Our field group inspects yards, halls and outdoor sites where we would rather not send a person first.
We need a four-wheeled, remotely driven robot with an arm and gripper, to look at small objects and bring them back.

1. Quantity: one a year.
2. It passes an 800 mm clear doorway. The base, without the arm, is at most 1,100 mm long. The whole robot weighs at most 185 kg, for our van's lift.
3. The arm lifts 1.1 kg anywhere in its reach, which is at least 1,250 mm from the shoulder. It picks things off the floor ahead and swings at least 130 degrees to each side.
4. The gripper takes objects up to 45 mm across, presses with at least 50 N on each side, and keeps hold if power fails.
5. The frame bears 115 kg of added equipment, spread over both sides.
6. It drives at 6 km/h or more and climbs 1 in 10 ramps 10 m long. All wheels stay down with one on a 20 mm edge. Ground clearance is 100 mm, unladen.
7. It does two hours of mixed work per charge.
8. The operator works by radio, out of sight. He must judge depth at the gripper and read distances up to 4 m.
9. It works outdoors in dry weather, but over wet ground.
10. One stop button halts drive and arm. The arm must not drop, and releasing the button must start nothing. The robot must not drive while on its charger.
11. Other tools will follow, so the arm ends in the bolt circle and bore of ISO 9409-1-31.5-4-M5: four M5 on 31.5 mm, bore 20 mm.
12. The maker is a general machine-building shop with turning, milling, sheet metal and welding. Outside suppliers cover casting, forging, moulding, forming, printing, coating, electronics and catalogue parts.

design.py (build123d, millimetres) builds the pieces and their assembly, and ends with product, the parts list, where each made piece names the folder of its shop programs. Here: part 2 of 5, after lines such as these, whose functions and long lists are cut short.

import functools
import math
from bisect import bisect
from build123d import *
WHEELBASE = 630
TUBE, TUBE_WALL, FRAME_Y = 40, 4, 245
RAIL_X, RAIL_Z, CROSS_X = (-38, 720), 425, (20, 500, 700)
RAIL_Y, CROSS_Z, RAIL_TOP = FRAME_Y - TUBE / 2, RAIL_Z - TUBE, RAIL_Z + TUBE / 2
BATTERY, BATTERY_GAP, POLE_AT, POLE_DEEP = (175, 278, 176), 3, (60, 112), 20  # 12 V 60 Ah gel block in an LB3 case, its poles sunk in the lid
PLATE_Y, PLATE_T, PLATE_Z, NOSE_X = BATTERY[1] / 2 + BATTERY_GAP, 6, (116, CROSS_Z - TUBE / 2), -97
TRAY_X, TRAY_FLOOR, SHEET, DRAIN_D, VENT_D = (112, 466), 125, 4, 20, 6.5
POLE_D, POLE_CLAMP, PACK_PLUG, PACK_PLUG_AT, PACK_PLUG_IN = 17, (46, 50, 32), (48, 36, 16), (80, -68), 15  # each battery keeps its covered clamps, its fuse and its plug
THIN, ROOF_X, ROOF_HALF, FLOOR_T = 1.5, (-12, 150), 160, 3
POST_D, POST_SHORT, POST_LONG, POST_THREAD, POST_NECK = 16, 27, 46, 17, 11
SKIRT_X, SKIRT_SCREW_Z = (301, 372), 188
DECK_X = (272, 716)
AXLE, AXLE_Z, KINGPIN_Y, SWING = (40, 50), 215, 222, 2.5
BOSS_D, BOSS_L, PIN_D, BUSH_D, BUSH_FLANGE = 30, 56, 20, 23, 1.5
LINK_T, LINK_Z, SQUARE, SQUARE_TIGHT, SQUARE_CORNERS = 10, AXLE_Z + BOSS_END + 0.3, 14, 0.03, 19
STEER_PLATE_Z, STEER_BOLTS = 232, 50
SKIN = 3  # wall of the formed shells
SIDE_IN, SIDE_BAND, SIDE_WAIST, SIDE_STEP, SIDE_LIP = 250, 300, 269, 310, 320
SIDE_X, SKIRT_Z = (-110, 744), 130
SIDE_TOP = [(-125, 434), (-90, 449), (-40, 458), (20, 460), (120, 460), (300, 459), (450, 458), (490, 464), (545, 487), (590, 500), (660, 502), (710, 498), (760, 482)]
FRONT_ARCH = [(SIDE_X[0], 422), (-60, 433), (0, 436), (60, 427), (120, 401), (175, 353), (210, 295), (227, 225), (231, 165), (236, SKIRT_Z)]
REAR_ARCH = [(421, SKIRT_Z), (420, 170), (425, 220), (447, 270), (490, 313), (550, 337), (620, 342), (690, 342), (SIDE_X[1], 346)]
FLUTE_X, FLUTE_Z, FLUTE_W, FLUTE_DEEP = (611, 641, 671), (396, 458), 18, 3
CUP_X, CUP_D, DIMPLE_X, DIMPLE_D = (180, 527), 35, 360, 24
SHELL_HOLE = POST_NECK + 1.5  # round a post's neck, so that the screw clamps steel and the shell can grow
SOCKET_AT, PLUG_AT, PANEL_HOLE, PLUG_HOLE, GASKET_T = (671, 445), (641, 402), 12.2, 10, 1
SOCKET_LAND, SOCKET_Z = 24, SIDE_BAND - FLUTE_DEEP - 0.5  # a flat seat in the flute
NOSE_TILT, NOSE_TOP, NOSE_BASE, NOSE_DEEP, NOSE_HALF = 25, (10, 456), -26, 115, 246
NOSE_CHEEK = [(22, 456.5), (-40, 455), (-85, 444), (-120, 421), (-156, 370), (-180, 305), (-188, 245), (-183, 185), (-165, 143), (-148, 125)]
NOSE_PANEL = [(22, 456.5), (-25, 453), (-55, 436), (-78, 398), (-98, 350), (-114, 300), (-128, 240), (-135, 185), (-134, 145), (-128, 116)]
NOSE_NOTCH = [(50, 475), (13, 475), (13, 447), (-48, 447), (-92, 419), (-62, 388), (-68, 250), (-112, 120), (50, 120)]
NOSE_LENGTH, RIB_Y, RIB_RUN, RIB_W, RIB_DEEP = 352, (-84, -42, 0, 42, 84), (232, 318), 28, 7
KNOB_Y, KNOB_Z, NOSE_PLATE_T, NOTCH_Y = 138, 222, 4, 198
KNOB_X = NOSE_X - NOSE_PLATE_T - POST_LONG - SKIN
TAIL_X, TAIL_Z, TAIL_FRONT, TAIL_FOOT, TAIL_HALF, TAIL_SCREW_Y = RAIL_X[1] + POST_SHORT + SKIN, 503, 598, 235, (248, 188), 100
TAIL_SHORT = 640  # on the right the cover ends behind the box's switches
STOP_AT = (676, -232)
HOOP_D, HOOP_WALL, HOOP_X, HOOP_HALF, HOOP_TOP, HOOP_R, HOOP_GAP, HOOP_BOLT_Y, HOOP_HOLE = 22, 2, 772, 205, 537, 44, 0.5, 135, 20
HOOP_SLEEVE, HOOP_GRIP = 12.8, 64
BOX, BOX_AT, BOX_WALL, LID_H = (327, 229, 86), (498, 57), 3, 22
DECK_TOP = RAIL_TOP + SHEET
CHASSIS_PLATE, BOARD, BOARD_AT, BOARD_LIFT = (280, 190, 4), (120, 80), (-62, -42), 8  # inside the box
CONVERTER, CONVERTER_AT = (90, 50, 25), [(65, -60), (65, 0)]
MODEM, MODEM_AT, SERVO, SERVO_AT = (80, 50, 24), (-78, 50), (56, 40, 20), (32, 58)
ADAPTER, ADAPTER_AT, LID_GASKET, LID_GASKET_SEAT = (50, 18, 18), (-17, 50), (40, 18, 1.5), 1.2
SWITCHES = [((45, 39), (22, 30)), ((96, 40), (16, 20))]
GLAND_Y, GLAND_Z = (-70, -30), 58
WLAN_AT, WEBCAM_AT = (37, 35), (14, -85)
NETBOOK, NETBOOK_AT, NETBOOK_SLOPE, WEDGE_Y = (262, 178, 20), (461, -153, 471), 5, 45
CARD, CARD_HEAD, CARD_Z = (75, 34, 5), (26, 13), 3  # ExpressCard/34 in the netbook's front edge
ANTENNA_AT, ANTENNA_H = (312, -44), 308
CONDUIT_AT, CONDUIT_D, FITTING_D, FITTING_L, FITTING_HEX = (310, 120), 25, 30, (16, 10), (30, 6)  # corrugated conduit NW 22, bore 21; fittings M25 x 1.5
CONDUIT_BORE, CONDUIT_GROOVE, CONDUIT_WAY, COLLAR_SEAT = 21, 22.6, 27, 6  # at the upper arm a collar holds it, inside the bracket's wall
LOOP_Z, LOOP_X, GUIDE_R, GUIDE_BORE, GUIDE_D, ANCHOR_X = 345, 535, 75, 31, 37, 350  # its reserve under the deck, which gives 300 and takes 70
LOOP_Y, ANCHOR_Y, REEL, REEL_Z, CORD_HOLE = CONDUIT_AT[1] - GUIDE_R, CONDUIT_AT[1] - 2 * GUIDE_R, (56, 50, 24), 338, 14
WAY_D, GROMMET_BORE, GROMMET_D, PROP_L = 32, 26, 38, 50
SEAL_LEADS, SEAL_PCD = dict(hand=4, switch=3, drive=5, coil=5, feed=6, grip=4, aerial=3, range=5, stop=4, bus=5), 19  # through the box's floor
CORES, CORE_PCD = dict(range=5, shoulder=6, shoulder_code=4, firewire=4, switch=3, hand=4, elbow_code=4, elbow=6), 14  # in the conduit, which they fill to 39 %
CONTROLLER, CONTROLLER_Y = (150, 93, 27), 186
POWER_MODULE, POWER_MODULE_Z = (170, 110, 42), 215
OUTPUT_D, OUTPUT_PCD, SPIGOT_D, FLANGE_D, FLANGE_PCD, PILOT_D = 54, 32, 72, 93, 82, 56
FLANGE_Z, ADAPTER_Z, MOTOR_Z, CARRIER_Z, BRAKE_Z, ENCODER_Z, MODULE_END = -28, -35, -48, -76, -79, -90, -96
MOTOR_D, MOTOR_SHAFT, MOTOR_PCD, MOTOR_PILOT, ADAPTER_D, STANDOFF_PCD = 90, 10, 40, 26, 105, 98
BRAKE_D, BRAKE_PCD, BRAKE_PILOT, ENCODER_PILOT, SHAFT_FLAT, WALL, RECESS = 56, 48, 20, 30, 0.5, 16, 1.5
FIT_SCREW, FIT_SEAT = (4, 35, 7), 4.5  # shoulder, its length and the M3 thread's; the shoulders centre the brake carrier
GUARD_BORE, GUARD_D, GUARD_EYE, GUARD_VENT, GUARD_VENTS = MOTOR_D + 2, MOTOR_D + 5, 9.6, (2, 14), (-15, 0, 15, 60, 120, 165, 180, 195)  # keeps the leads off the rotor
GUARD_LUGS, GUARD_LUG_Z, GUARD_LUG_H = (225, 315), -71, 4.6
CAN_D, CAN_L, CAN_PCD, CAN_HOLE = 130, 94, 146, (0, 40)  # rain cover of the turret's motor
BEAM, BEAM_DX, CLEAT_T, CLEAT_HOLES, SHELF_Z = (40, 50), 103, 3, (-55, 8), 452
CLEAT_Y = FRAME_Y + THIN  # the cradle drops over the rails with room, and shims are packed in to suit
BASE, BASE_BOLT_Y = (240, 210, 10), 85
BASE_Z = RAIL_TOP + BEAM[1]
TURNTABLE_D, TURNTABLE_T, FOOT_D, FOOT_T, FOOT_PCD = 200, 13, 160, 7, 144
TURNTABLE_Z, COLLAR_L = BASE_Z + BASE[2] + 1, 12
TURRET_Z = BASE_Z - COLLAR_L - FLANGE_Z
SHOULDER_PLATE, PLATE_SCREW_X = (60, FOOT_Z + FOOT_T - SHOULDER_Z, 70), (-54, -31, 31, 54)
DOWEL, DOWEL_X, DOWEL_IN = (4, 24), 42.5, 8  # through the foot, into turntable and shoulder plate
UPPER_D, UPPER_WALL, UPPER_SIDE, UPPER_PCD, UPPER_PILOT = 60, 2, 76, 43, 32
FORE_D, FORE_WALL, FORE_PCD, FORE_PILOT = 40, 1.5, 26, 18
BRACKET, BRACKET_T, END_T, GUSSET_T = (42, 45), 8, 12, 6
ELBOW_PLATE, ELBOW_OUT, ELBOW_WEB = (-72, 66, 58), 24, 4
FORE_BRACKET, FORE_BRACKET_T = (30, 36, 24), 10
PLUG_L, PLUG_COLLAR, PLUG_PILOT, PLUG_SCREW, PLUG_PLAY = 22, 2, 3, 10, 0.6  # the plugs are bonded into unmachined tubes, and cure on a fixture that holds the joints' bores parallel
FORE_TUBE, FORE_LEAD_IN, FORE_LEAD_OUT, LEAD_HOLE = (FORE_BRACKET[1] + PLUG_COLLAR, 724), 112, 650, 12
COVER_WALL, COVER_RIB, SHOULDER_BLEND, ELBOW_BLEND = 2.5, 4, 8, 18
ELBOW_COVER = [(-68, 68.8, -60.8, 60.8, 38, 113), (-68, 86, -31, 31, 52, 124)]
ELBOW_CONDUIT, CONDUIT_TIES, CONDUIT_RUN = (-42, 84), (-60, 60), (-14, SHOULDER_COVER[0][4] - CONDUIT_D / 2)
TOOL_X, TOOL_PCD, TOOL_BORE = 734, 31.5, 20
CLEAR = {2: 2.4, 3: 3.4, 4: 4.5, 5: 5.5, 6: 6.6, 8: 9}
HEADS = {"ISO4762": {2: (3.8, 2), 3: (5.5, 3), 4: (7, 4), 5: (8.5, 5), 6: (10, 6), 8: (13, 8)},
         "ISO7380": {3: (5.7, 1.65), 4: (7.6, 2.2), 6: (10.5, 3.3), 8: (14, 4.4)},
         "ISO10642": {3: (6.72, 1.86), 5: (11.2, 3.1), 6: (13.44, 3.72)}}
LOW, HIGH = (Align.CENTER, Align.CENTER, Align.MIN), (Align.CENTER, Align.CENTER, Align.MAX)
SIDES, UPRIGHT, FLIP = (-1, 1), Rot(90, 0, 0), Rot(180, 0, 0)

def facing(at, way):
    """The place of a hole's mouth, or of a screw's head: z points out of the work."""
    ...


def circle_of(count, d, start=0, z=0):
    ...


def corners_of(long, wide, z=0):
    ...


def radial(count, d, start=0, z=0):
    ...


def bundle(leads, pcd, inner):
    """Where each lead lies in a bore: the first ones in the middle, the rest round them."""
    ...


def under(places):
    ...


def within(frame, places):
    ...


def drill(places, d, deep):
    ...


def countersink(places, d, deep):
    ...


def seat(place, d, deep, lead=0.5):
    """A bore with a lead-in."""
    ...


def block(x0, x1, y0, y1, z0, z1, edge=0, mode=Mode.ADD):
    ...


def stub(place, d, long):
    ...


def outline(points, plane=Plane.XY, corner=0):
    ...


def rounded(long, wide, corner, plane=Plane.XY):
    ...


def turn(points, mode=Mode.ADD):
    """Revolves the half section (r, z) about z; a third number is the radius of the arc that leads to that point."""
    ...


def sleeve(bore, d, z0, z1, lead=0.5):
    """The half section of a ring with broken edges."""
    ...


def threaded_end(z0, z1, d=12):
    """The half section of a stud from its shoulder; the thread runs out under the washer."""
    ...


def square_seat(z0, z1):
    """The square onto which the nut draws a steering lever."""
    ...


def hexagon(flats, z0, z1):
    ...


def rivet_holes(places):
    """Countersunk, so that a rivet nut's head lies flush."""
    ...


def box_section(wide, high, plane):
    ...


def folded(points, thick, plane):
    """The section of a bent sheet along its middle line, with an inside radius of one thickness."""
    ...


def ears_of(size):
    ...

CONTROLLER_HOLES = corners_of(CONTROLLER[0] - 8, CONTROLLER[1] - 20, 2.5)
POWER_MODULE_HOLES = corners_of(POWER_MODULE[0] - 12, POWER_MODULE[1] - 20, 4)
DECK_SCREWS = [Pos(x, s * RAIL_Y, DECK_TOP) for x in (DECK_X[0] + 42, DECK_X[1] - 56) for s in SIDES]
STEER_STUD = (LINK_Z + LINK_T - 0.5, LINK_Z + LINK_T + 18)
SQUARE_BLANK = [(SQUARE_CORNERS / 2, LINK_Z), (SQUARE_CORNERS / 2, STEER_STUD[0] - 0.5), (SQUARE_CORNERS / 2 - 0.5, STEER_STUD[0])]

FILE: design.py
def make_spring_seat():
    with BuildPart() as piece:
        extrude(rounded(RAIL_X[1] + 2 - WHEELBASE - AXLE[0] / 2, 46, 3), amount=PLATE_T)
    return piece.part


def make_steering_motor():
    with BuildPart() as piece:
        extrude(rounded(70, 70, 10), amount=-58)
        stub(Pos(0, 0, 0), 32, 4)
        stub(facing((26, 35, -32), (0, -1, 0)), 40, 75)  # worm housing
        stub(facing((26, -40, -32), (0, -1, 0)), 60, 100)  # motor
        stub(facing((0, 0, -58), (0, 0, -1)), 36, 14)  # angle sensor
        drill([Pos(0, 0, 4)], PIN_D + 0.06, 54)
        drill(corners_of(STEER_BOLTS, STEER_BOLTS), 6, 14)
    return piece.part


def make_steering_shaft():
    low = STEER_PLATE_Z - 50
    with BuildPart() as piece:
        turn([(0, low), (PIN_D / 2, low), (PIN_D / 2, LINK_Z), *SQUARE_BLANK, *threaded_end(*STEER_STUD)])
        square_seat(LINK_Z, STEER_STUD[0])
    return piece.part


# ================================================================ formed shells
def ease(t):
    t = min(max(t, 0), 1)
    return t * t * (3 - 2 * t)


def through(rows):
    """The smooth curve through rows (a, b), as a function of a."""
    rates = [(q[1] - p[1]) / (q[0] - p[0]) for p, q in zip(rows, rows[1:])]
    slopes = [rates[0], *(2 * p * q / (p + q) if p * q > 0 else 0 for p, q in zip(rates, rates[1:])), rates[-1]]

    def value(a):
        k = min(max(bisect([r[0] for r in rows], a) - 1, 0), len(rates) - 1)
        h = rows[k + 1][0] - rows[k][0]
        t = (a - rows[k][0]) / h
        return (1 + 2 * t) * (1 - t) ** 2 * rows[k][1] + t * (1 - t) ** 2 * h * slopes[k] + t * t * (3 - 2 * t) * rows[k + 1][1] + t * t * (t - 1) * h * slopes[k + 1]
    return value


def stations(*runs):
    """Stations from (first, pitch, next, pitch, ..., last)."""
    out = []
    for a, pitch, b in zip(runs[::2], runs[1::2], runs[2::2]):
        n = round(abs(b - a) / pitch)
        out += [a + (b - a) * k / n for k in range(n)]
    return [*out, runs[-1]]


def distance_from(line):
    """How far a point lies to the left of the curve through line."""
    edge = Edge.make_spline([Vector(*p) for p in line])
    marks = [(complex(*tuple(edge @ (k / 120))[:2]), complex(*tuple(edge % (k / 120))[:2])) for k in range(121)]

    def distance(a, b):
        at, way = min(marks, key=lambda m: abs(m[0] - complex(a, b)))
        return ((complex(a, b) - at) / way).imag
    return distance


def surface(sections):
    """The face through every point of the sections; it runs out straight at its borders."""
    run_out = lambda a, b: [a + (a - b) * f for f in (0.3, 0.39, 0.41, 0.415)]
    longer = lambda row: [*run_out(row[0], row[1])[::-1], *row, *run_out(row[-1], row[-2])]
    return Face.make_surface_from_array_of_points(list(zip(*map(longer, zip(*map(longer, sections))))), tol=0, min_deg=3, max_deg=3)


def lining(sections):
    """The inner face of a shell whose sections stand along x, with its outside toward +z."""
    across = lambda row, k: row[min(k + 1, len(row) - 1)] - row[max(k - 1, 0)]
    runs = list(zip(*sections))
    return [[p - across(runs[j], i).cross(across(row, j)).normalized() * SKIN for j, p in enumerate(row)] for i, row in enumerate(sections)]


def between(upper, lower):
    """The solid between two faces whose edges correspond."""
    walls = [Face.make_surface_from_curves(a, b) for a, b in zip(upper.edges(), lower.edges())]
    return Solid(Shell([upper, lower, *walls])).fix()


def skin(sections):
    return between(surface(sections), surface(lining(sections)))


@functools.cache
def side_sections():
    """The left shell, seen from outside: x along the robot, y up, z outward."""
    top, arches = through(SIDE_TOP), (distance_from(FRONT_ARCH), distance_from(REAR_ARCH))

    def face(x, y):
        crease = 394 - 20 * ((x - 345) / 150) ** 2
        z = SIDE_BAND + (SIDE_WAIST - SIDE_BAND) * ease((crease - y) / 62) * ease((570 - x) / 110)  # the waist between the wheels
        z += (SIDE_STEP - z) * ease((178 - y) / 36)  # the step at its foot
        flare = 26 + 24 * ease((385 - y) / 70) * ease((y - 195) / 80) * ease((550 - x) / 80)
        for arch in arches:
            z += (SIDE_LIP - 10 * ease((280 - y) / 120) - z) * ease(1 - (arch(x, y) - 9) / flare)
        return SIDE_IN + (z - SIDE_IN) * (1 - 0.75 * ease((-30 - x) / 130)) * (1 - 0.8 * ease((x - 694) / 80))

    def section(x):
        roll, low = 15 + 2 * ease((x - 40) / 120), top(x) - SKIRT_Z + 10
        ledge = [(f, 4 * f) for f in (-0.2, 0, 0.2, 0.4, 0.55)]
        bend = [(0.68 + 0.32 * math.sin(a), 2.7 + (roll - 2.7) * (1 - math.cos(a)) + 0.8 * math.sin(2 * a)) for a in (k * math.pi / 10 for k in range(6))]
        wall = [(1, roll + (low - roll) * (k / 54) ** 1.05) for k in range(1, 55)]
        return [Vector(x, top(x) - down, SIDE_IN + (face(x, top(x) - down) - SIDE_IN) * out) for out, down in ledge + bend + wall][::-1]
    return [section(x) for x in stations(SIDE_X[0] - 16, 9, 150, 7, SIDE_X[1] + 14)]


def side_outline():
    with BuildSketch(Plane.XY.offset(SIDE_IN)) as sketch:
        with BuildLine():
            Spline(*FRONT_ARCH)
            Line(FRONT_ARCH[-1], REAR_ARCH[0])
            Spline(*REAR_ARCH)
            Polyline(REAR_ARCH[-1], (SIDE_X[1], TAIL_Z + 20), (SIDE_X[0], TAIL_Z + 20), FRONT_ARCH[0])
        make_face()
    return sketch.sketch


CUP_FLOOR, DIMPLE_FLOOR = FRAME_Y + POST_SHORT + SKIN, FRAME_Y + POST_LONG + SKIN
SIDE_SCREWS = [*[Pos(x, RAIL_Z, CUP_FLOOR) for x in CUP_X], Pos(DIMPLE_X, RAIL_Z, DIMPLE_FLOOR)]
SKIRT_SCREWS = [Pos(x, SKIRT_SCREW_Z, SIDE_WAIST) for x in SKIRT_X]


def side_hollows(grow, top, socket):
    """The screw cups, the three flutes and the socket's seat, grown by a wall and cut off at top."""
    with BuildPart() as hollows:
        for place, d in zip(SIDE_SCREWS, (CUP_D, CUP_D, DIMPLE_D)):
            floor = place.position.Z - grow
            with Locations((place.position.X, place.position.Y, floor)):
                with BuildPart(mode=Mode.PRIVATE) as cup:
                    Cone(d / 2 - 0.2 * (SIDE_BAND - floor) + grow, d / 2 + 0.2 * (top - SIDE_BAND) + grow, top - floor, align=LOW)
                    fillet(cup.edges().sort_by(Axis.Z)[0], 2.5 + grow)
                add(cup.part)
            if not grow:  # the sheet draws round the rim
                with Locations((place.position.X, place.position.Y, SIDE_BAND - 1.5)):
                    Cone(d / 2 - 0.5, d / 2 - 0.5 + 0.8 * (top - SIDE_BAND + 1.5), top - SIDE_BAND + 1.5, align=LOW)
        radius = (FLUTE_W ** 2 / 4 + FLUTE_DEEP ** 2) / (2 * FLUTE_DEEP)
        with BuildPart(mode=Mode.PRIVATE) as flute:
            with BuildSketch():
                SlotCenterToCenter(FLUTE_Z[1] - FLUTE_Z[0], 2 * (radius + grow), rotation=90)
                split(bisect_by=Plane.YZ)
            revolve(axis=Axis.Y)
            split(bisect_by=Plane.XY.offset(top - SIDE_BAND + FLUTE_DEEP - radius), keep=Keep.BOTTOM)
        with Locations(*[(x, sum(FLUTE_Z) / 2, SIDE_BAND - FLUTE_DEEP + radius) for x in FLUTE_X]):
            add(flute.part)
        if socket:
            with Locations((*SOCKET_AT, SOCKET_Z - grow)):
                Cone(SOCKET_LAND / 2 + grow / 2, SOCKET_LAND / 2 + grow / 2 + 0.6 * (top - SOCKET_Z + grow), top - SOCKET_Z + grow, align=LOW)
    return hollows.part


@functools.cache
def side_skin():
    with BuildPart() as piece:
        add(skin(side_sections()))
        extrude(side_outline(), amount=100, dir=(0, 0, 1), mode=Mode.INTERSECT)
    return piece.part


def side_shell(socket):
    with BuildPart() as piece:
        add(side_skin())
        add(side_hollows(SKIN, SIDE_BAND - SKIN / 2, socket))
        add(side_hollows(0, SIDE_BAND + 2, socket), mode=Mode.SUBTRACT)
        drill(within(Pos(0, 0, 1), SIDE_SCREWS), SHELL_HOLE, SKIN + 2)
        drill(within(Pos(0, 0, 1), SKIRT_SCREWS), CLEAR[4], SKIN + 2)
    return piece.part


def make_left_shell():
    with BuildPart() as piece:
        add(side_shell(socket=True))
        drill([Pos(*SOCKET_AT, SIDE_BAND + 1)], PANEL_HOLE, 12)
        drill([Pos(*PLUG_AT, SIDE_BAND + 1)], PLUG_HOLE, 12)
    return piece.part


def make_right_shell():
    with BuildPart() as piece:
        add(mirror(side_shell(socket=False), Plane.YZ, mode=Mode.PRIVATE))
    return piece.part


def tilted(x, z, angle):
    """A shell's own frame at (x, z): its z is the way off the forming tool."""
    a = math.radians(angle)
    return Plane((x, 0, z), x_dir=(-math.sin(a), 0, -math.cos(a)), z_dir=(-math.cos(a), 0, math.sin(a)))


NOSE, TAIL = tilted(*NOSE_TOP, NOSE_TILT), tilted(TAIL_X, TAIL_Z, 135)
KNOBS = [facing((KNOB_X, s * KNOB_Y, KNOB_Z), (-1, 0, 0)) for s in SIDES]
TAIL_SCREWS = [facing((TAIL_X, s * TAIL_SCREW_Y, CROSS_Z), (1, 0, 0)) for s in SIDES]
HOOP_HOLES = [facing((TAIL_X, s * HOOP_BOLT_Y, CROSS_Z), (1, 0, 0)) for s in SIDES]


@functools.cache
def nose_sections():
    local = lambda rows: through([(p.X, p.Z) for p in (NOSE.to_local_coords(Vector(x, 0, z)) for x, z in rows)])
    cheek, panel, knob = local(NOSE_CHEEK), local(NOSE_PANEL), NOSE.to_local_coords(KNOBS[1].position)

    def face(x, y):
        z = panel(x) + (cheek(x) - panel(x)) * ease((y - 104) / 84)
        for at in RIB_Y:
            z -= RIB_DEEP * ease(1 - math.hypot(y - at, x - min(max(x, RIB_RUN[0]), RIB_RUN[1])) / (RIB_W / 2 + 3))
        z -= 20 * ease((62 - 0.1 * x - y) / 22) * ease((x - 28) / 26) * ease((158 - x) / 34)  # the pocket in the middle
        land = knob.Z - (x - knob.X) * math.tan(math.radians(NOSE_TILT))
        return z + (land - z) * ease(1 - (math.hypot(x - knob.X, y - KNOB_Y) - 13) / 22)

    def section(x):
        roll = 20 + 14 * ease((x - 10) / 110) - 12 * ease((x - 290) / 70)
        foot = NOSE_BASE - 10 - 0.55 * (NOSE_DEEP - cheek(x))
        half = [(y, face(x, y)) for y in stations(0, 6, 204)]
        half += [(210 + 30 * math.sin(a), cheek(x) - roll * (1 - math.cos(a))) for a in (k * math.pi / 13 for k in range(7))]
        y0, z0 = half[-1]
        half += [(y0 + (NOSE_HALF - y0) * t, z0 + (foot - z0) * t) for t in (0.07, 0.17, 0.32, 0.52, 0.75, 1)]
        return [Vector(x, -y, z) for y, z in half[:0:-1]] + [Vector(x, y, z) for y, z in half]
    return [section(x) for x in stations(-4, 5, 36, 7, NOSE_LENGTH + 6)]


def nose_notch(side):
    return NOSE.location.inverse() * outline(NOSE_NOTCH, Plane.XZ.offset(-side * NOTCH_Y), corner=7)


def make_front_cover():
    with BuildPart() as piece:
        add(skin(nose_sections()))
        block(2, NOSE_LENGTH, -260, 260, NOSE_BASE, 200, mode=Mode.INTERSECT)
        for side in SIDES:
            extrude(nose_notch(side), amount=70, dir=NOSE.location.inverse().y_axis.direction * side, mode=Mode.SUBTRACT)
        drill([NOSE.location.inverse() * p * Pos(0, 0, 2) for p in KNOBS], SHELL_HOLE, SKIN + 4)
    return piece.part


@functools.cache
def tail_sections():
    roll = 26
    line = [(x, TAIL_Z, 0, 1) for x in stations(TAIL_FRONT - 24, 10, TAIL_X - roll)][:-1]
    line += [(TAIL_X - roll + roll * math.sin(a), TAIL_Z - roll + roll * math.cos(a), math.sin(a), math.cos(a)) for a in (k * math.pi / 10 for k in range(5))]
    line += [(TAIL_X, z, 1, 0) for z in stations(TAIL_Z - roll, 10, TAIL_FOOT - 24)]

    def proud(x, y, z):
        hump = ease((185 - y) / 45) * ease((x - 668) / 30)
        lamp = ease((34 - abs(y - 205)) / 20) * ease((48 - abs(z - 440)) / 22)
        panel = ease((150 - y) / 30) * ease((58 - abs(z - 305)) / 24)
        return 13 * hump * ease((z - 440) / 70) * (1 - 0.6 * ease((x - 725) / 25)) + 6 * lamp - 7 * panel
    return [[TAIL.to_local_coords(Vector(x + nx * proud(x, abs(y), z), y, z + nz * proud(x, abs(y), z))) for y in stations(TAIL_HALF[0] + 14, 7, -TAIL_HALF[0] - 14)]
            for x, z, nx, nz in line[::-1]]


def tail_outline():
    along = lambda x, z: TAIL.to_local_coords(Vector(x, 0, z)).X
    front, notch, waist, foot = along(TAIL_FRONT, TAIL_Z), along(BOX_AT[0] + BOX[0] / 2 + 7, TAIL_Z), along(TAIL_X, 350), along(TAIL_X, TAIL_FOOT)
    (wide, narrow), right, left, short = TAIL_HALF, -BOX_AT[1] - BOX[1] / 2 - 4, -BOX_AT[1] + BOX[1] / 2 + 4, along(TAIL_SHORT, TAIL_Z)
    return outline([(short, -wide), (short, right), (notch, right), (notch, left), (front, left), (front, wide), (waist, wide), (waist - 14, narrow), (foot, narrow),
                    (foot, -narrow), (waist - 14, -narrow), (waist, -wide)], Plane.XY.offset(-250), corner=7)


def make_rear_cover():
    back = TAIL.location.inverse()
    with BuildPart() as piece:
        add(skin(tail_sections()))
        extrude(tail_outline(), amount=300, dir=(0, 0, 1), mode=Mode.INTERSECT)
        drill([back * p * Pos(0, 0, 2) for p in TAIL_SCREWS], SHELL_HOLE, SKIN + 4)
        drill([back * p * Pos(0, 0, 2) for p in HOOP_HOLES], HOOP_HOLE, SKIN + 4)
        drill([back * Pos(*STOP_AT, TAIL_Z + 2)], PANEL_HOLE, SKIN + 4)
    return piece.part


def make_knob():
    with BuildPart() as piece:
        turn([(0, -16), (3.3, -16), (4, -15.3), (4, 0), (7, 0), (7, 6), (12, 9), (12, 15), (9, 18), (0, 18)])
        drill(circle_of(6, 29, 0, 18), 9, 12)
    return piece.part


def make_hoop():
    """x across the robot, y up from the lower bar, z to the rear."""
    high, gap = HOOP_TOP - CROSS_Z, HOOP_GAP
    with BuildPart() as piece:
        with BuildLine() as path:
            FilletPolyline((gap, 0), (HOOP_HALF, 0), (HOOP_HALF, high), (-HOOP_HALF, high), (-HOOP_HALF, 0), (-gap, 0), radius=HOOP_R)
        with BuildSketch(Plane.YZ.offset(gap)):
            Circle(HOOP_D / 2)
            Circle(HOOP_D / 2 - HOOP_WALL, mode=Mode.SUBTRACT)
        sweep(path=path.line)
        drill([Pos(s * HOOP_BOLT_Y, 0, HOOP_D) for s in SIDES], HOOP_SLEEVE + 0.2, 2 * HOOP_D)
    return piece.part


def make_hoop_spacer():
    """Its sleeve passes through the hoop and takes the bolt's pull."""
    bore, r, near = CLEAR[8] / 2, HOOP_SLEEVE / 2, HOOP_X - HOOP_D / 2 - RAIL_X[1]
    with BuildPart() as piece:
        turn([(bore, 0), (8.5, 0), (9, 0.5), (9, near), (r, near), (r, HOOP_GRIP - 0.3), (r - 0.3, HOOP_GRIP), (bore, HOOP_GRIP)])
    return piece.part


def make_stop_button():
    with BuildPart() as piece:
        turn([(0, -28), (5, -28), (5, -12), (6, -12), (6, 0), (11, 0), (10, 5), (4.5, 8), (4, 20), (9, 22), (9, 27), (6, 30), (0, 30)])
    return piece.part


def make_charging_socket():
    """Three sleeves, sunk in a keyed and sealed insert: plus, minus and the inhibit, which the charger's plug bridges to minus."""
    with BuildPart() as piece:
        turn([(0, -18), (6, -18), (6, 0), (10.5, 0), (10.5, 2), (9, 3), (5, 3), (5, -6), (4, -6), (4, 2), (0, 2)])
        drill(circle_of(3, 4.6, 90, 2), 1.8, 3)
        block(-0.6, 0.6, -4, -3, -6, 2, mode=Mode.SUBTRACT)
    return piece.part


def make_socket_gasket():
    with BuildPart() as piece:
        turn(sleeve(12, 21, -GASKET_T, 0, 0.2))
    return piece.part


def make_blanking_plug():
    with BuildPart() as piece:
        turn([(0, -9), (4.5, -9), (5.2, -8), (5.2, 1.9), (7, 1.9), (6, 3.5), (0, 4)])
    return piece.part


# ================================================================ deck and electronics
BOX_FRAME = Pos(*BOX_AT, DECK_TOP)
CHASSIS_FRAME = BOX_FRAME * Pos(0, 0, BOX_WALL + CHASSIS_PLATE[2])
LID_FRAME = BOX_FRAME * Pos(0, 0, BOX[2])
BOX_SCREWS = corners_of(CHASSIS_PLATE[0] - 18, CHASSIS_PLATE[1] - 18)
LID_SCREWS = corners_of(BOX[0] - 20, BOX[1] - 20)
BOARD_HOLES = corners_of(BOARD[0] - 10, BOARD[1] - 10)
ADAPTER_PLACE = Pos(*ADAPTER_AT) * Rot(0, 0, 90)
UNIT_SCREWS = [at * ear for at, size in [*[(Pos(*at), CONVERTER) for at in CONVERTER_AT], (Pos(*MODEM_AT), MODEM), (Pos(*SERVO_AT), SERVO), (ADAPTER_PLACE, ADAPTER)] for ear in ears_of(size)]
SWITCH_PLACES = [Plane((x, BOX[1] / 2, z), x_dir=(1, 0, 0), z_dir=(0, 1, 0)).location for (x, z), _ in SWITCHES]
GLANDS = [facing((-BOX[0] / 2, y, GLAND_Z), (-1, 0, 0)) for y in GLAND_Y]
LID_UNIT_HOLES = under([Pos(s * 12, 0) for s in SIDES])
LID_UNITS = [Pos(*at, LID_H) for at in (WLAN_AT, WEBCAM_AT)]
WEDGE_SCREWS = [Pos(s * 95, 0, 3) for s in SIDES]
WEDGES = [Pos(NETBOOK_AT[0], NETBOOK_AT[1] + s * WEDGE_Y, DECK_TOP) for s in SIDES]
FLOOR_HOLE, TAIL_HOLE, NETBOOK_HOLE = (128, 60), (690, -180), (300, -90)
DECK_WAYS = [Pos(*at, DECK_TOP) for at in (TAIL_HOLE, NETBOOK_HOLE)]
SEAL_WAYS, CORE_WAYS = bundle(SEAL_LEADS, SEAL_PCD, 2), bundle(CORES, CORE_PCD, 1)
GUIDE_PLACE, ANCHOR = Pos(*CONDUIT_AT, RAIL_TOP), facing((ANCHOR_X + SHEET / 2, ANCHOR_Y, LOOP_Z), (1, 0, 0))
ANCHOR_LINE = [(ANCHOR_X - 30, RAIL_TOP - SHEET / 2), (ANCHOR_X, RAIL_TOP - SHEET / 2), (ANCHOR_X, LOOP_Z - 22)]
GUIDE_SCREWS = under([Pos(x, y, RAIL_TOP - SHEET) for s in SIDES for x, y in ((CONDUIT_AT[0], CONDUIT_AT[1] + s * 28), (ANCHOR_X - 21, ANCHOR_Y + s * 13))])


def make_deck():
    level = lambda places: [Pos(p.position.X, p.position.Y, SHEET) for p in places]
    with BuildPart() as piece:
        extrude(Pos(sum(DECK_X) / 2, 0) * rounded(DECK_X[1] - DECK_X[0], 2 * FRAME_Y - 4, 8), amount=SHEET)
        drill(level(DECK_SCREWS), CLEAR[4], SHEET)
        drill(level(within(BOX_FRAME, BOX_SCREWS)), 4, SHEET)
        drill(level([w * p for w in WEDGES for p in WEDGE_SCREWS]), 4, SHEET)
        drill([Pos(*ANTENNA_AT, SHEET)], CLEAR[6], SHEET)
        drill(level([*DECK_WAYS, BOX_FRAME * Pos(*FLOOR_HOLE)]), WAY_D, SHEET)  # cable ways
        drill(level([GUIDE_PLACE]), GUIDE_D + 0.5, SHEET)
        drill(level(GUIDE_SCREWS), 4, SHEET)
    return piece.part

def make_conduit_guide():
    """A smooth bend with a bell mouth, through which the conduit runs in and out as the turret turns."""
    bore, r, drop = GUIDE_BORE / 2, GUIDE_D / 2, RAIL_TOP - LOOP_Z - GUIDE_R
    with BuildPart() as piece:
        turn([(bore, -drop), (r, -drop), (r, SHEET), (r - 0.8, SHEET), (bore, SHEET - 6, -12)])
        with BuildSketch(Plane.XY.offset(-drop)):
            Circle(r)
            Circle(bore, mode=Mode.SUBTRACT)
        revolve(axis=Axis((GUIDE_R, 0, -drop), (0, -1, 0)), revolution_arc=90)
        with BuildSketch():
            SlotOverall(72, GUIDE_D + 6, rotation=90)
            Circle(r - 1, mode=Mode.SUBTRACT)
        extrude(amount=-SHEET)
        drill(within(GUIDE_PLACE.inverse(), GUIDE_SCREWS[::2]), CLEAR[4], SHEET)
    return piece.part


def make_conduit_anchor():
    with BuildPart() as piece:
        extrude(folded(ANCHOR_LINE, SHEET, Plane.XZ.offset(-ANCHOR_Y)), amount=22, both=True)
        drill(GUIDE_SCREWS[1::2], CLEAR[4], SHEET)
        drill([ANCHOR], CONDUIT_D + 0.5, SHEET)
    return piece.part


def make_conduit_fitting():
    """Its catch locks in a groove of the conduit."""
    (body, thread), (flats, high), r = FITTING_L, FITTING_HEX, FITTING_D / 2 - 0.2
    with BuildPart() as piece:
        turn([(0, -thread), (CONDUIT_D / 2, -thread), (CONDUIT_D / 2, 0), (r, 0), (r, body - 1), (r - 1, body), (0, body)])
        hexagon(flats, 0, high)
        drill([Pos(0, 0, body)], CONDUIT_D + 0.5, body - 2)
        drill([Pos(0, 0, body)], CONDUIT_BORE, body + thread)
    return piece.part


def make_conduit_collar():
    """A slit ring, sprung over the conduit's end, whose rib lies in a groove of it; the plug shuts it into the bracket, and the conduit can swivel."""
    bore, rib, r, middle = CONDUIT_D / 2 + 0.3, CONDUIT_GROOVE / 2, UPPER_PILOT / 2 - 0.3, COLLAR_SEAT / 2
    with BuildPart() as piece:
        turn([(bore, 0), (r, 0), (r, COLLAR_SEAT - 0.5), (r - 0.5, COLLAR_SEAT), (bore, COLLAR_SEAT), (bore, middle + 0.8), (rib, middle + 0.6), (rib, middle - 0.6), (bore, middle - 0.8)])
        block(0, r, -0.75, 0.75, 0, COLLAR_SEAT, mode=Mode.SUBTRACT)
    return piece.part


def make_fitting_nut():
    with BuildPart() as piece:
        hexagon(FITTING_HEX[0], 0, 5)
        drill([Pos(0, 0, 5)], CONDUIT_D, 5)
    return piece.part


def grommet(grip):
    bore, r = GROMMET_BORE / 2, WAY_D / 2
    with BuildPart() as piece:
        turn([(bore, -grip - 3), (r - 0.5, -grip - 3), (r + 1.2, -grip), (r, -grip), (r, 0), (GROMMET_D / 2, 0), (GROMMET_D / 2, 1), (GROMMET_D / 2 - 1.5, 2.5), (bore + 1, 2.5), (bore, 1.5)])
    return piece.part


def make_box_grommet():
    """Its membrane closes round each lead."""
    with BuildPart() as piece:
        add(grommet(SHEET + BOX_WALL))
        stub(FLIP, GROMMET_BORE + 1, 3)
        for name, place in SEAL_WAYS.items():
            drill([place], SEAL_LEADS[name], 3)
    return piece.part


def make_lid_gasket():
    long, wide, thick = LID_GASKET
    with BuildPart() as piece:
        extrude(rounded(long, wide, 6), amount=thick)
        drill(LID_UNIT_HOLES, CLEAR[3], thick)
        drill([FLIP], 8, thick)
    return piece.part


def gasket_seat():
    extrude(rounded(LID_GASKET[0] + 2, LID_GASKET[1] + 2, 7), amount=LID_GASKET_SEAT, mode=Mode.SUBTRACT)
    drill(LID_UNIT_HOLES, 3, 8)


def make_box():
    long, wide, high = BOX
    with BuildPart() as piece:
        extrude(rounded(long, wide, 8), amount=high)
        extrude(rounded(long - 2 * BOX_WALL, wide - 2 * BOX_WALL, 5, Plane.XY.offset(BOX_WALL)), amount=high, mode=Mode.SUBTRACT)
        for place in LID_SCREWS:
            stub(place, 16, high)
        drill(within(Pos(0, 0, high), LID_SCREWS), 4, 12)
        drill(within(Pos(0, 0, BOX_WALL), BOX_SCREWS), CLEAR[4], BOX_WALL)
        drill([Pos(*FLOOR_HOLE, BOX_WALL)], WAY_D, BOX_WALL)
        drill(GLANDS, 16, BOX_WALL)
        for place, (_, (a, b)) in zip(SWITCH_PLACES, SWITCHES):
            with Locations(place):
                Box(a - 2.8, b - 2.8, BOX_WALL, align=HIGH, mode=Mode.SUBTRACT)
    return piece.part


def make_lid():
    long, wide, _ = BOX
    with BuildPart() as piece:
        extrude(rounded(long, wide, 8), amount=LID_H)
        fillet(piece.edges().group_by(Axis.Z)[-1], 4)
        extrude(rounded(long + 4, wide + 4, 10), amount=5)
        for side in SIDES:
            block(-8, 8, side * (wide / 2 - 1), side * (wide / 2 + 2), 0, LID_H - 6)
            block(-10, 10, side * wide / 2, side * wide, 0, 2, mode=Mode.SUBTRACT)  # notch to prise it off
        extrude(rounded(long - 2 * BOX_WALL, wide - 2 * BOX_WALL, 5), amount=LID_H - BOX_WALL, mode=Mode.SUBTRACT)
        for place in LID_SCREWS:
            stub(place, 16, LID_H - 2)
        drill(within(Pos(0, 0, LID_H), LID_SCREWS), CLEAR[4], LID_H)
        drill(within(Pos(0, 0, LID_H), LID_SCREWS), 9, LID_H - 12)
        drill([u * p * FLIP for u in LID_UNITS for p in LID_UNIT_HOLES], CLEAR[3], BOX_WALL)
        drill(LID_UNITS[:1], 8, BOX_WALL)
    return piece.part


def make_chassis_plate():
    long, wide, thick = CHASSIS_PLATE
    level = lambda places: [Pos(p.position.X, p.position.Y, thick) for p in places]
    with BuildPart() as piece:
        extrude(rounded(long, wide, 6), amount=thick)
        extrude(Pos(FLOOR_HOLE[0] + 10, FLOOR_HOLE[1]) * rounded(GROMMET_D + 22, GROMMET_D + 2, 19), amount=thick, mode=Mode.SUBTRACT)
        drill(level(BOX_SCREWS), CLEAR[4], thick)
        drill(level([*UNIT_SCREWS, *within(Pos(*BOARD_AT), BOARD_HOLES)]), 3, thick)
    return piece.part


def make_interface_board():
    with BuildPart() as piece:
        Box(*BOARD, 1.6, align=LOW)
        drill(within(Pos(0, 0, 1.6), BOARD_HOLES), 3.2, 1.6)
    return piece.part


def standoff(long, stud, d=3):
    with BuildPart() as piece:
        with BuildSketch():
            RegularPolygon(HEADS["ISO4762"][d][0] / 2, 6, major_radius=False, rotation=30)
        extrude(amount=long)
        stub(FLIP, d, stud)
        drill([Pos(0, 0, long)], d, 2 * d)
    return piece.part


def cased(size):
    """A small unit with two screw ears and a terminal strip."""
    long, wide, high = size
    with BuildPart() as piece:
        block(-long / 2, long / 2, -wide / 2, wide / 2, 0, high - 6)
        block(-long / 2 + 12, long / 2, -wide / 2, wide / 2, 0, high, 1.5)
        extrude(rounded(long + 20, 14, 4), amount=2.5)
        drill(ears_of(size), CLEAR[3], 2.5)
    return piece.part


def rocker_switch(size):
    a, b = size
    with BuildPart() as piece:
        block(-a / 2, a / 2, -b / 2, b / 2, 0, 2)
        extrude(outline([(-b / 2 + 4, 2), (b / 2 - 4, 2), (b / 2 - 4, 6), (0, 3.5), (-b / 2 + 4, 3)], Plane.YZ), amount=a / 2 - 3, both=True)
        block(1.5 - a / 2, a / 2 - 1.5, 1.5 - b / 2, b / 2 - 1.5, -16, 0)
        for side in SIDES:  # snap barbs
            edge = side * (b / 2 - 1.5)
            extrude(outline([(edge, -BOX_WALL - 0.1), (edge + side * 0.6, -BOX_WALL - 0.1), (edge, -BOX_WALL - 6)], Plane.YZ), amount=a / 4, both=True)
    return piece.part


def make_gland():
    with BuildPart() as piece:
        turn([(5, -8), (8, -8), (8, 0), (7.6, 3.5), (7.6, 5.5), (10.6, 5.5), (10.6, 19), (7.6, 25), (5, 25)])
        with BuildSketch():
            RegularPolygon(9.5, 6, major_radius=False)
            Circle(5, mode=Mode.SUBTRACT)
        extrude(amount=3.5)
    return piece.part


def make_wlan_unit():
    with BuildPart() as piece:
        block(-29, 29, -24, 24, 0, 32, 3)
        block(-14, 8, -16, 16, 28, 42, 3)
        for x, z in ((19, 22), (19, 10)):  # status windows
            block(x - 4, x + 4, -24, -23, z - 2, z + 2, mode=Mode.SUBTRACT)
        gasket_seat()
    return piece.part


def make_reversing_camera():
    head = Vector(142, 60, 20)
    with BuildPart() as piece:
        extrude(rounded(56, 24, 10), amount=10)
        with BuildLine() as neck:  # gooseneck
            Spline((20, 0, 5), (60, 8, 11), (100, 38, 19), head - Vector(16, 0, 0), tangents=[(1, 0, 0.05), (1, 0, 0)])
        with BuildSketch(Plane(neck.line @ 0, z_dir=neck.line % 0)):
            Circle(4.5)
        sweep(path=neck.line)
        with Locations(head):
            Sphere(19)
        stub(facing(head, (1, 0, 0)), 22, 23)
        drill([facing(head + Vector(23, 0, 0), (1, 0, 0))], 14, 2)
        gasket_seat()
    return piece.part


def make_netbook():
    long, wide, high = NETBOOK
    with BuildPart() as piece:
        extrude(rounded(long, wide, 10), amount=high - 8)
        extrude(rounded(long - 3, wide - 3, 9), amount=high - 6)
        extrude(rounded(long, wide, 10, Plane.XY.offset(high - 7)), amount=7)
        fillet(piece.edges().group_by(Axis.Z)[-1], 3)
        block(-40, 36, -wide / 2, 2 - wide / 2, high - 14, high - 7, mode=Mode.SUBTRACT)  # finger recess under the screen
        block(-long / 2, CARD[0] - long / 2, -CARD[1] / 2, CARD[1] / 2, CARD_Z, CARD_Z + CARD[2], mode=Mode.SUBTRACT)
    return piece.part


def make_firewire_card():
    """Its head holds the six-pin port, and the jack whose 12 V feed the bus."""
    (long, wide, thick), (out, high), edge = CARD, CARD_HEAD, -NETBOOK[0] / 2
    with BuildPart() as piece:
        block(edge - 1, edge + long, -wide / 2, wide / 2, CARD_Z, CARD_Z + thick)
        block(edge - out, edge - 0.5, -wide / 2, wide / 2, CARD_Z - 1, CARD_Z - 1 + high, 1.5)
    return piece.part


def make_wedge():
    half, middle = 115, NETBOOK_AT[2] - DECK_TOP
    rise = half * math.tan(math.radians(NETBOOK_SLOPE))
    with BuildPart() as piece:
        extrude(outline([(-half, 0), (half, 0), (half, middle + rise), (-half, middle - rise)], Plane.XZ), amount=9, both=True)
        drill(WEDGE_SCREWS, CLEAR[4], 3)
        drill(within(Pos(0, 0, 40), WEDGE_SCREWS), 9, 40)
    return piece.part


def make_antenna():
    with BuildPart() as piece:
        turn([(0, -12), (3, -12), (3, 0), (11, 0), (11, 30), (8, 38), (7.5, 110), (6, 118), (3, ANTENNA_H - 2), (0, ANTENNA_H)])
    return piece.part


@functools.cache
def make_controller():
    long, wide, high = CONTROLLER
    with BuildPart() as piece:
        extrude(rounded(long, wide, 2), amount=2.5)
        block(8 - long / 2, long / 2 - 8, -wide / 2, wide / 2, 1, high, 1)
        for x in range(-52, 54, 21):  # keyed sockets
            for side in SIDES:
                block(x - 7, x + 7, side * 27, side * 38, high - 9, high, mode=Mode.SUBTRACT)
        drill(CONTROLLER_HOLES, CLEAR[3], 2.5)
    return piece.part


def make_power_module():
    long, wide, high = POWER_MODULE
    with BuildPart() as piece:
        extrude(rounded(long, wide, 5), amount=4)
        block(13 - long / 2, long / 2 - 13, -wide / 2, wide / 2, 1, high, 1.5)
        for x in range(-60, 61, 12):  # cooling fins
            block(x - 3, x + 3, -wide / 2, 20, high - 10, high, mode=Mode.SUBTRACT)
        drill(POWER_MODULE_HOLES, CLEAR[4], 4)
    return piece.part


POLES = [Pos(POLE_AT[0], s * POLE_AT[1], BATTERY[2] - POLE_DEEP) for s in SIDES]  # plus, minus


def make_battery():
    long, wide, high = BATTERY
    with BuildPart() as piece:
        extrude(rounded(long - 4, wide - 4, 6), amount=high - 30)
        extrude(rounded(long, wide, 8, Plane.XY.offset(high - 30)), amount=30)
        for side in SIDES:
            block(-long, long, side * (wide / 2 - 8), side * wide, -1, 8, mode=Mode.SUBTRACT)
            block(side * (long / 2 - 9), side * long, -wide, wide, -1, 12, mode=Mode.SUBTRACT)
            block(-45, 45, side * (wide / 2 - 16), side * wide, high - 50, high - 22, mode=Mode.SUBTRACT)  # hand holds
            block(POLE_AT[0] - 24, long, side * (POLE_AT[1] - 30), side * wide, high - POLE_DEEP, high, mode=Mode.SUBTRACT)
        for place in POLES:
            stub(place, POLE_D, POLE_DEEP - 4)
    return piece.part


def make_pole_clamp():
    """The clamp and its insulating cover as one."""
    long, wide, high = POLE_CLAMP
    with BuildPart() as piece:
        extrude(rounded(long, wide, 8), amount=high)
        fillet(piece.edges().group_by(Axis.Z)[-1], 3)
        drill([FLIP], POLE_D, POLE_DEEP - 3)
    return piece.part


def make_battery_plug():
    """Its contacts lie sunk in a keyed mouth; x = 0 where the leads come in."""
    long, wide, high = PACK_PLUG
    with BuildPart() as piece:
        block(0, long, -wide / 2, wide / 2, 0, high, 1.5)
        block(long - PACK_PLUG_IN, long, 2 - wide / 2, wide / 2 - 2, 2, high - 2, mode=Mode.SUBTRACT)
        block(long - PACK_PLUG_IN, long, -1, 1, 1, 5)
    return piece.part


def make_harness_plug():
    long, wide, high = PACK_PLUG
    with BuildPart() as piece:
        block(long, 2 * long - PACK_PLUG_IN, -wide / 2, wide / 2, 0, high, 1.5)
        block(long - PACK_PLUG_IN, long + 1, 2 - wide / 2, wide / 2 - 2, 2, high - 2)
        block(long - PACK_PLUG_IN, long, -1, 1, 1, 5, mode=Mode.SUBTRACT)
    return piece.part


# ================================================================ joint module
FLANGE_HOLES = circle_of(8, FLANGE_PCD, 22.5)
OUTPUT_HOLES = circle_of(8, OUTPUT_PCD, 22.5)
MOTOR_SCREWS = circle_of(3, MOTOR_PCD, 90, MOTOR_Z + 6)
STANDOFFS = under(circle_of(3, STANDOFF_PCD, 30, MOTOR_Z))
BRAKE_SCREWS = under(circle_of(2, BRAKE_PCD, 0, MODULE_END + 4))
GRUB = radial(1, 19, 0, -23)
TIE_LUGS = [Rot(0, 0, a - 90) * Pos(0, GUARD_D / 2, GUARD_LUG_Z) for a in GUARD_LUGS]
CAN_SCREWS = under(circle_of(4, CAN_PCD, 45, -SHEET))


def hub_bore(play, z0, z1):
    """Fits the flat of the motor's rear shaft."""
    r = (MOTOR_SHAFT + play) / 2
    with BuildSketch(Plane.XY.offset(z0), mode=Mode.PRIVATE) as bore:
        Circle(r)
        with Locations((r - SHAFT_FLAT, 0)):
            Rectangle(r, 2 * r, align=(Align.MIN, Align.CENTER), mode=Mode.SUBTRACT)
    extrude(bore.sketch, amount=z1 - z0, mode=Mode.SUBTRACT)


def make_circular_spline():
    """The unit's housing: the outer ring of its crossed-roller bearing, the toothed ring and the flange."""
    bore = OUTPUT_D / 2 + 0.04
    with BuildPart() as piece:
        turn([(bore, -3), (bore + 2, -3), (bore + 2, -2), (SPIGOT_D / 2 - 0.5, -2), (SPIGOT_D / 2 - 0.01, -2.5), (SPIGOT_D / 2 - 0.01, FLANGE_Z), (FLANGE_D / 2, FLANGE_Z), (FLANGE_D / 2, ADAPTER_Z),
              (PILOT_D / 2 - 0.01, ADAPTER_Z), (PILOT_D / 2 - 0.01, ADAPTER_Z - 2.5), (25.1, ADAPTER_Z - 2.5), (25.1, -24), (bore, -22), (bore, -12), (bore + 3, -9), (bore, -6)])
        drill(within(Pos(0, 0, FLANGE_Z), FLANGE_HOLES), CLEAR[5], FLANGE_Z - ADAPTER_Z)
        drill(circle_of(12, 65, 0, -2), 4.5, 1.5)
    return piece.part


def make_flexspline():
    """The output flange with the inner ring of the bearing and the flexible cup."""
    r = OUTPUT_D / 2 - 0.01
    with BuildPart() as piece:
        turn([(0, -4), (7, -4), (7, 0), (r - 0.4, 0), (r, -0.4), (r, -6), (r + 3, -9), (r, -12), (r, -14), (25, -14), (25, ADAPTER_Z - 1), (24.1, ADAPTER_Z - 1), (24.1, -15), (0, -15)])
        drill(OUTPUT_HOLES, 6, 11)
    return piece.part


def make_wave_generator():
    with BuildPart() as piece:
        turn([(MOTOR_SHAFT / 2, -19), (10, -19), (10, -27), (23.5, -27), (24.05, -27.5), (24.05, ADAPTER_Z), (MOTOR_SHAFT / 2, ADAPTER_Z)])
        drill([GRUB[0] * Pos(0, 0, 1)], 4, 7)
    return piece.part


def make_motor_adapter():
    z, r, pilot, neck = ADAPTER_Z, ADAPTER_D / 2, PILOT_D / 2, MOTOR_PILOT / 2
    with BuildPart() as piece:
        turn([(neck + 0.4, MOTOR_Z), (r - 0.4, MOTOR_Z), (r, MOTOR_Z + 0.4), (r, z - 0.4), (r - 0.4, z), (pilot + 2.2, z), (pilot + 2.2, z - 1.2), (pilot + 0.3, z - 1.2), (pilot, z - 1.5),
              (pilot, MOTOR_Z + 6), (neck, MOTOR_Z + 6), (neck, MOTOR_Z + 0.4)])
        drill(within(Pos(0, 0, z), FLANGE_HOLES), 5, z - MOTOR_Z)
        drill(STANDOFFS, 3, z - MOTOR_Z)
        drill(STANDOFFS, FIT_SCREW[0], FIT_SEAT)
        countersink(MOTOR_SCREWS, 5, 6)
    return piece.part


def make_o_ring():
    with BuildPart() as piece:
        Torus(PILOT_D / 2 + 0.75, 0.75)
    return piece.part


@functools.cache
def make_stator():
    bore = MOTOR_SHAFT / 2 + 0.02
    with BuildPart() as piece:
        turn([(bore, MOTOR_Z + 2), (MOTOR_PILOT / 2 - 0.02, MOTOR_Z + 2), (MOTOR_PILOT / 2 - 0.02, MOTOR_Z), (MOTOR_D / 2, MOTOR_Z), (MOTOR_D / 2, MOTOR_Z - 7), (26, MOTOR_Z - 7), (26, MOTOR_Z - 10),
              (14, MOTOR_Z - 10), (14, MOTOR_Z - 22), (bore, MOTOR_Z - 22)])
        with BuildSketch(Plane.XY.offset(MOTOR_Z - 10)):  # the wound teeth
            Circle(28)
            with PolarLocations(33, 18):
                Rectangle(12, 8)
            Circle(13, mode=Mode.SUBTRACT)
        extrude(amount=-11)
        block(-16, 16, 40, 57, MOTOR_Z - 7, MOTOR_Z - 5)  # the Hall board's tab and its socket
        block(-12, 12, 48, 57, MOTOR_Z - 16, MOTOR_Z - 7)
        drill(within(Pos(0, 0, -6), MOTOR_SCREWS), 5, 8)
    return piece.part


def make_rotor():
    r, end = MOTOR_SHAFT / 2, MOTOR_Z - 27
    with BuildPart() as piece:
        turn([(0, -19), (r - 0.4, -19), (r, -19.4), (r, end + 4.9), (12, end + 4.9), (12, end + 3), (40, end + 3), (40, MOTOR_Z - 8), (MOTOR_D / 2, MOTOR_Z - 8), (MOTOR_D / 2, end + 1), (MOTOR_D / 2 - 1, end),
              (r, end), (r, MODULE_END + 1.4), (r - 0.4, MODULE_END + 1), (0, MODULE_END + 1)])
        for z0, z1 in ((-27, -19), (MODULE_END, BRAKE_Z)):
            block(r - SHAFT_FLAT, r, -r, r, z0, z1, mode=Mode.SUBTRACT)
    return piece.part


def make_brake_carrier():
    thick = CARRIER_Z - BRAKE_Z
    with BuildPart() as piece:
        with BuildSketch():
            Circle(BRAKE_D / 2 + 3)
            with PolarLocations(STANDOFF_PCD / 4 - 1, 3, 30):
                SlotCenterToCenter(STANDOFF_PCD / 2 - 2, 12)
        extrude(amount=thick)
        drill(circle_of(3, STANDOFF_PCD, 30, thick), FIT_SCREW[0], thick)
        drill(circle_of(2, BRAKE_PCD, 0, thick), 3, thick)
        drill([Pos(0, 0, thick)], BRAKE_PILOT, thick)
    return piece.part


def make_rotor_guard():
    """A cup over the rotor's bell, threaded on the three standoffs and shut in by the carrier; the leads are tied to its lugs."""
    bore, r, mouth, back = GUARD_BORE / 2, GUARD_D / 2, MOTOR_Z - 0.2, CARRIER_Z - 2
    with BuildPart() as piece:
        turn([(bore, mouth), (r, mouth), (r, back + 1), (r - 1, back), (BRAKE_D / 2 + 3.5, back), (BRAKE_D / 2 + 3.5, CARRIER_Z), (bore, CARRIER_Z)])
        for place in STANDOFFS:
            stub(place * Pos(0, 0, 0.2), GUARD_EYE, mouth - CARRIER_Z)
        drill([Pos(0, 0, MOTOR_Z)], GUARD_BORE, MOTOR_Z - CARRIER_Z)
        drill([p * FLIP for p in STANDOFFS], 7.3, MOTOR_Z - CARRIER_Z)
        with Locations(*circle_of(3, STANDOFF_PCD - 10, 30, CARRIER_Z)):  # room for the carrier's arms
            Box(30, 12.8, 4, align=HIGH, mode=Mode.SUBTRACT)
        block(-16.5, 16.5, 30, 60, MOTOR_Z - 7.5, MOTOR_Z, mode=Mode.SUBTRACT)  # room for the Hall board's tab
        with Locations(*[Rot(0, 0, a) * Pos(r, 0, CARRIER_Z + 2) for a in GUARD_VENTS]):  # vents, narrower than any lead
            Box(6, *GUARD_VENT, align=LOW, mode=Mode.SUBTRACT)
        with Locations(*TIE_LUGS):
            with Locations((0, GUARD_LUG_H / 2 - 0.5, 0)):
                Box(8, GUARD_LUG_H + 1, 5)
            with Locations((0, 1.6, 0)):
                Box(4, 3, 5, mode=Mode.SUBTRACT)
    return piece.part


def make_carrier_standoff():
    with BuildPart() as piece:
        turn(sleeve(FIT_SCREW[0] + 0.2, 7, 0, MOTOR_Z - CARRIER_Z, 0.2))
    return piece.part


def make_carrier_screw():
    """z = 0 under its head."""
    d, long, thread = FIT_SCREW
    with BuildPart() as piece:
        turn([(0, -long - thread), (1.2, -long - thread), (1.5, 0.3 - long - thread), (1.5, -long), (d / 2 - 0.02, -long), (d / 2 - 0.02, 0), (3.5, 0), (3.5, 3), (0, 3)])
        with BuildSketch(Plane.XY.offset(3)):
            RegularPolygon(1, 6, major_radius=False)
        extrude(amount=-2, mode=Mode.SUBTRACT)
    return piece.part


def make_brake():
    with BuildPart() as piece:
        pilot, recess = BRAKE_PILOT / 2 - 0.02, ENCODER_PILOT / 2
        turn([(8, BRAKE_Z + 2), (pilot - 0.4, BRAKE_Z + 2), (pilot, BRAKE_Z + 1.6), (pilot, BRAKE_Z), (BRAKE_D / 2, BRAKE_Z), (BRAKE_D / 2, ENCODER_Z), (recess, ENCODER_Z), (recess, ENCODER_Z + 1.5),
              (8, ENCODER_Z + 1.5), (8, BRAKE_Z - 4.1), (20.5, BRAKE_Z - 4.1), (20.5, BRAKE_Z - 1.9), (8, BRAKE_Z - 1.9)])
        drill(BRAKE_SCREWS, CLEAR[3], 14)
    return piece.part


def make_brake_disc():
    with BuildPart() as piece:
        turn([(0, BRAKE_Z), (7.5, BRAKE_Z), (7.5, BRAKE_Z - 2), (20, BRAKE_Z - 2), (20, BRAKE_Z - 4), (7.5, BRAKE_Z - 4), (7.5, BRAKE_Z - 9), (0, BRAKE_Z - 9)])
        hub_bore(0.03, BRAKE_Z - 9, BRAKE_Z)
    return piece.part


def make_encoder():
    with BuildPart() as piece:
        pilot = ENCODER_PILOT / 2 - 0.02
        turn([(13, ENCODER_Z + 1.2), (pilot, ENCODER_Z + 1.2), (pilot, ENCODER_Z), (BRAKE_D / 2, ENCODER_Z), (BRAKE_D / 2, ENCODER_Z - 2), (16, ENCODER_Z - 2), (16, MODULE_END), (6, MODULE_END), (6, MODULE_END + 1), (13, MODULE_END + 1)])
        block(-7, 7, 14, BRAKE_D / 2, MODULE_END, ENCODER_Z - 1)
        drill(BRAKE_SCREWS, CLEAR[3], 2)
    return piece.part


def make_code_wheel():
    with BuildPart() as piece:
        turn([(0, ENCODER_Z - 0.5), (7, ENCODER_Z - 0.5), (7, MODULE_END + 2.5), (12.5, MODULE_END + 2.5), (12.5, MODULE_END + 1.5), (0, MODULE_END + 1.5)])
        hub_bore(-0.04, MODULE_END, ENCODER_Z)
    return piece.part


def make_turret_can():
    """Hangs under the base plate; z = 0 at its flange."""
    r = CAN_D / 2
    with BuildPart() as piece:
        turn([(0, -CAN_L), (r - 3, -CAN_L), (r, 3 - CAN_L), (r, -SHEET), (CAN_PCD / 2 + 6, -SHEET), (CAN_PCD / 2 + 6, 0), (r - COVER_WALL, 0), (r - COVER_WALL, 4 - CAN_L), (r - 4, COVER_WALL - CAN_L), (0, COVER_WALL - CAN_L)])
        drill(CAN_SCREWS, CLEAR[4], SHEET)
        drill([Pos(*CAN_HOLE, -CAN_L) * FLIP], 16, COVER_WALL)  # the leads leave downward
    return piece.part


# ================================================================ the arm's foot
BASE_BOLTS = corners_of(2 * BEAM_DX, 2 * BASE_BOLT_Y, BASE[2])
FOOT_SCREWS = circle_of(12, FOOT_PCD, 15)
PLATE_SCREWS = under([Pos(x, WALL / 2, 0) for x in PLATE_SCREW_X])
DOWELS = [Pos(s * DOWEL_X, WALL / 2, 0) for s in SIDES]


def make_arm_beam():
    with BuildPart() as piece:
        extrude(box_section(*BEAM, Plane.XZ), amount=CLEAT_Y, both=True)
        rivet_holes([Pos(0, s * BASE_BOLT_Y, BEAM[1] / 2) for s in SIDES])
        drill([Pos(0, 0, -BEAM[1] / 2) * FLIP], VENT_D, TUBE_WALL)
    return piece.part


def make_cleat():
    half, top, far = BEAM[0] / 2, BASE_Z - RAIL_Z, CLEAT_HOLES[0] - 13
    with BuildPart() as piece:
        extrude(outline([(far, -16), (half + 1, -16), (half + 1, top), (-half - 1, top), (-half - 1, 16), (far, 16)], corner=4), amount=CLEAT_T, dir=(0, 0, 1))
        drill([Pos(x, 0, CLEAT_T) for x in CLEAT_HOLES], CLEAR[8], CLEAT_T)
    return piece.part


def make_cleat_shim():
    with BuildPart() as piece:
        extrude(Pos(sum(CLEAT_HOLES) / 2, 0) * rounded(CLEAT_HOLES[1] - CLEAT_HOLES[0] + 26, 28, 4), amount=THIN)
        drill([Pos(x, 0, THIN) for x in CLEAT_HOLES], CLEAR[8], THIN)
    return piece.part


def make_controller_shelf():
    with BuildPart() as piece:
        extrude(rounded(2 * BEAM_DX - BEAM[0], CONTROLLER[1] + 6, 2), amount=SHEET)
        drill(within(Pos(0, 0, SHEET - 2.5), CONTROLLER_HOLES), 3, SHEET)
    return piece.part


def make_base_plate():
    long, wide, thick = BASE
    with BuildPart() as piece:
        extrude(rounded(long, wide, 16), amount=thick)
        seat(FLIP, SPIGOT_D, thick)
        drill(within(Pos(0, 0, thick), FLANGE_HOLES), CLEAR[5], thick)
        drill([Pos(0, 0, thick)], FLANGE_D, COLLAR_L + thick - WALL)
        drill(BASE_BOLTS, CLEAR[8], thick)
        drill(within(Pos(0, 0, SHEET), CAN_SCREWS), 4, thick)
    return piece.part


def make_turret_collar():
    with BuildPart() as piece:
        turn(sleeve(SPIGOT_D + 0.1, FLANGE_D + 1, 0, COLLAR_L))
        drill(within(Pos(0, 0, COLLAR_L), FLANGE_HOLES), CLEAR[5], COLLAR_L)
    return piece.part


def make_turntable():
    r, face, pilot = TURNTABLE_D / 2, TURRET_Z - TURNTABLE_Z, OUTPUT_D / 2
    with BuildPart() as piece:
        turn([(7, face), (pilot, face), (pilot, face - RECESS + 0.4), (pilot + 0.4, face - RECESS), (38, face - RECESS), (38, 0), (r - 1, 0), (r, 1), (r, TURNTABLE_T - 1), (r - 1, TURNTABLE_T), (7, TURNTABLE_T)])
        drill(within(Pos(0, 0, TURNTABLE_T), OUTPUT_HOLES), CLEAR[6], TURNTABLE_T)
        drill(within(Pos(0, 0, TURNTABLE_T), FOOT_SCREWS), 5, TURNTABLE_T)
        drill(within(Pos(0, 0, TURNTABLE_T), DOWELS), DOWEL[0] + 0.03, TURNTABLE_T)
    return piece.part


def make_foot():
    with BuildPart() as piece:
        turn(sleeve(46, FOOT_D, 0, FOOT_T))
        drill(within(Pos(0, 0, FOOT_T), FOOT_SCREWS), CLEAR[5], FOOT_T)
        countersink(PLATE_SCREWS, 6, FOOT_T)
        drill(within(Pos(0, 0, FOOT_T), DOWELS), DOWEL[0] - 0.02, FOOT_T)
    return piece.part


# ================================================================ shoulder, upper arm, elbow
SHOULDER_OUT = -FLANGE_Z
ELBOW_IN = ELBOW_OUT - FLANGE_Z
ELBOW_MODULE = Plane((0, 0, ELBOW_OUT), x_dir=(0, 1, 0), z_dir=(0, 0, -1)).location
SHOULDER_COVER_HOLES = [facing((s * SHOULDER_PLATE[0], y, WALL / 2), (s, 0, 0)) for s in SIDES for y in (-38, 62)]
ELBOW_COVER_HOLES = [facing((x, s * ELBOW_PLATE[2], ELBOW_IN - WALL / 2), (0, s, 0)) for s in SIDES for x in (-58, 56)]
STRIP_SCREWS = [Pos(-34, s * 16, SHOULDER_OUT + BRACKET_T) for s in SIDES]
ELBOW_FITTING = facing((ELBOW_CONDUIT[0], ELBOW_COVER[0][3], ELBOW_CONDUIT[1]), (0, 1, 0))
UPPER_PLUG_HOLES, FORE_PLUG_HOLES = circle_of(6, UPPER_PCD), circle_of(4, FORE_PCD, 45)
UPPER_RADIAL, FORE_RADIAL = radial(6, UPPER_D, 30, PLUG_COLLAR + PLUG_SCREW), radial(4, FORE_D, 0, PLUG_COLLAR + PLUG_SCREW)


def plug_place(x, z, way):
    """Where a tube's plug stands on an end plate: its z runs into the tube."""
    return Plane((x, 0, z), x_dir=(0, 1, 0), z_dir=(way, 0, 0)).location


UPPER_ROOT, UPPER_END, FORE_ROOT = plug_place(BRACKET[0], UPPER_SIDE, 1), plug_place(ELBOW_PLATE[0], UPPER_SIDE, -1), plug_place(FORE_BRACKET[1], 0, 1)
TOOL_PLACE = plug_place(TOOL_X, 0, -1)
TOOL_RADIAL = radial(4, FORE_D, 0, TOOL_X - FORE_TUBE[1] + 5)
TOOL_HOLES = circle_of(4, TOOL_PCD, 45)
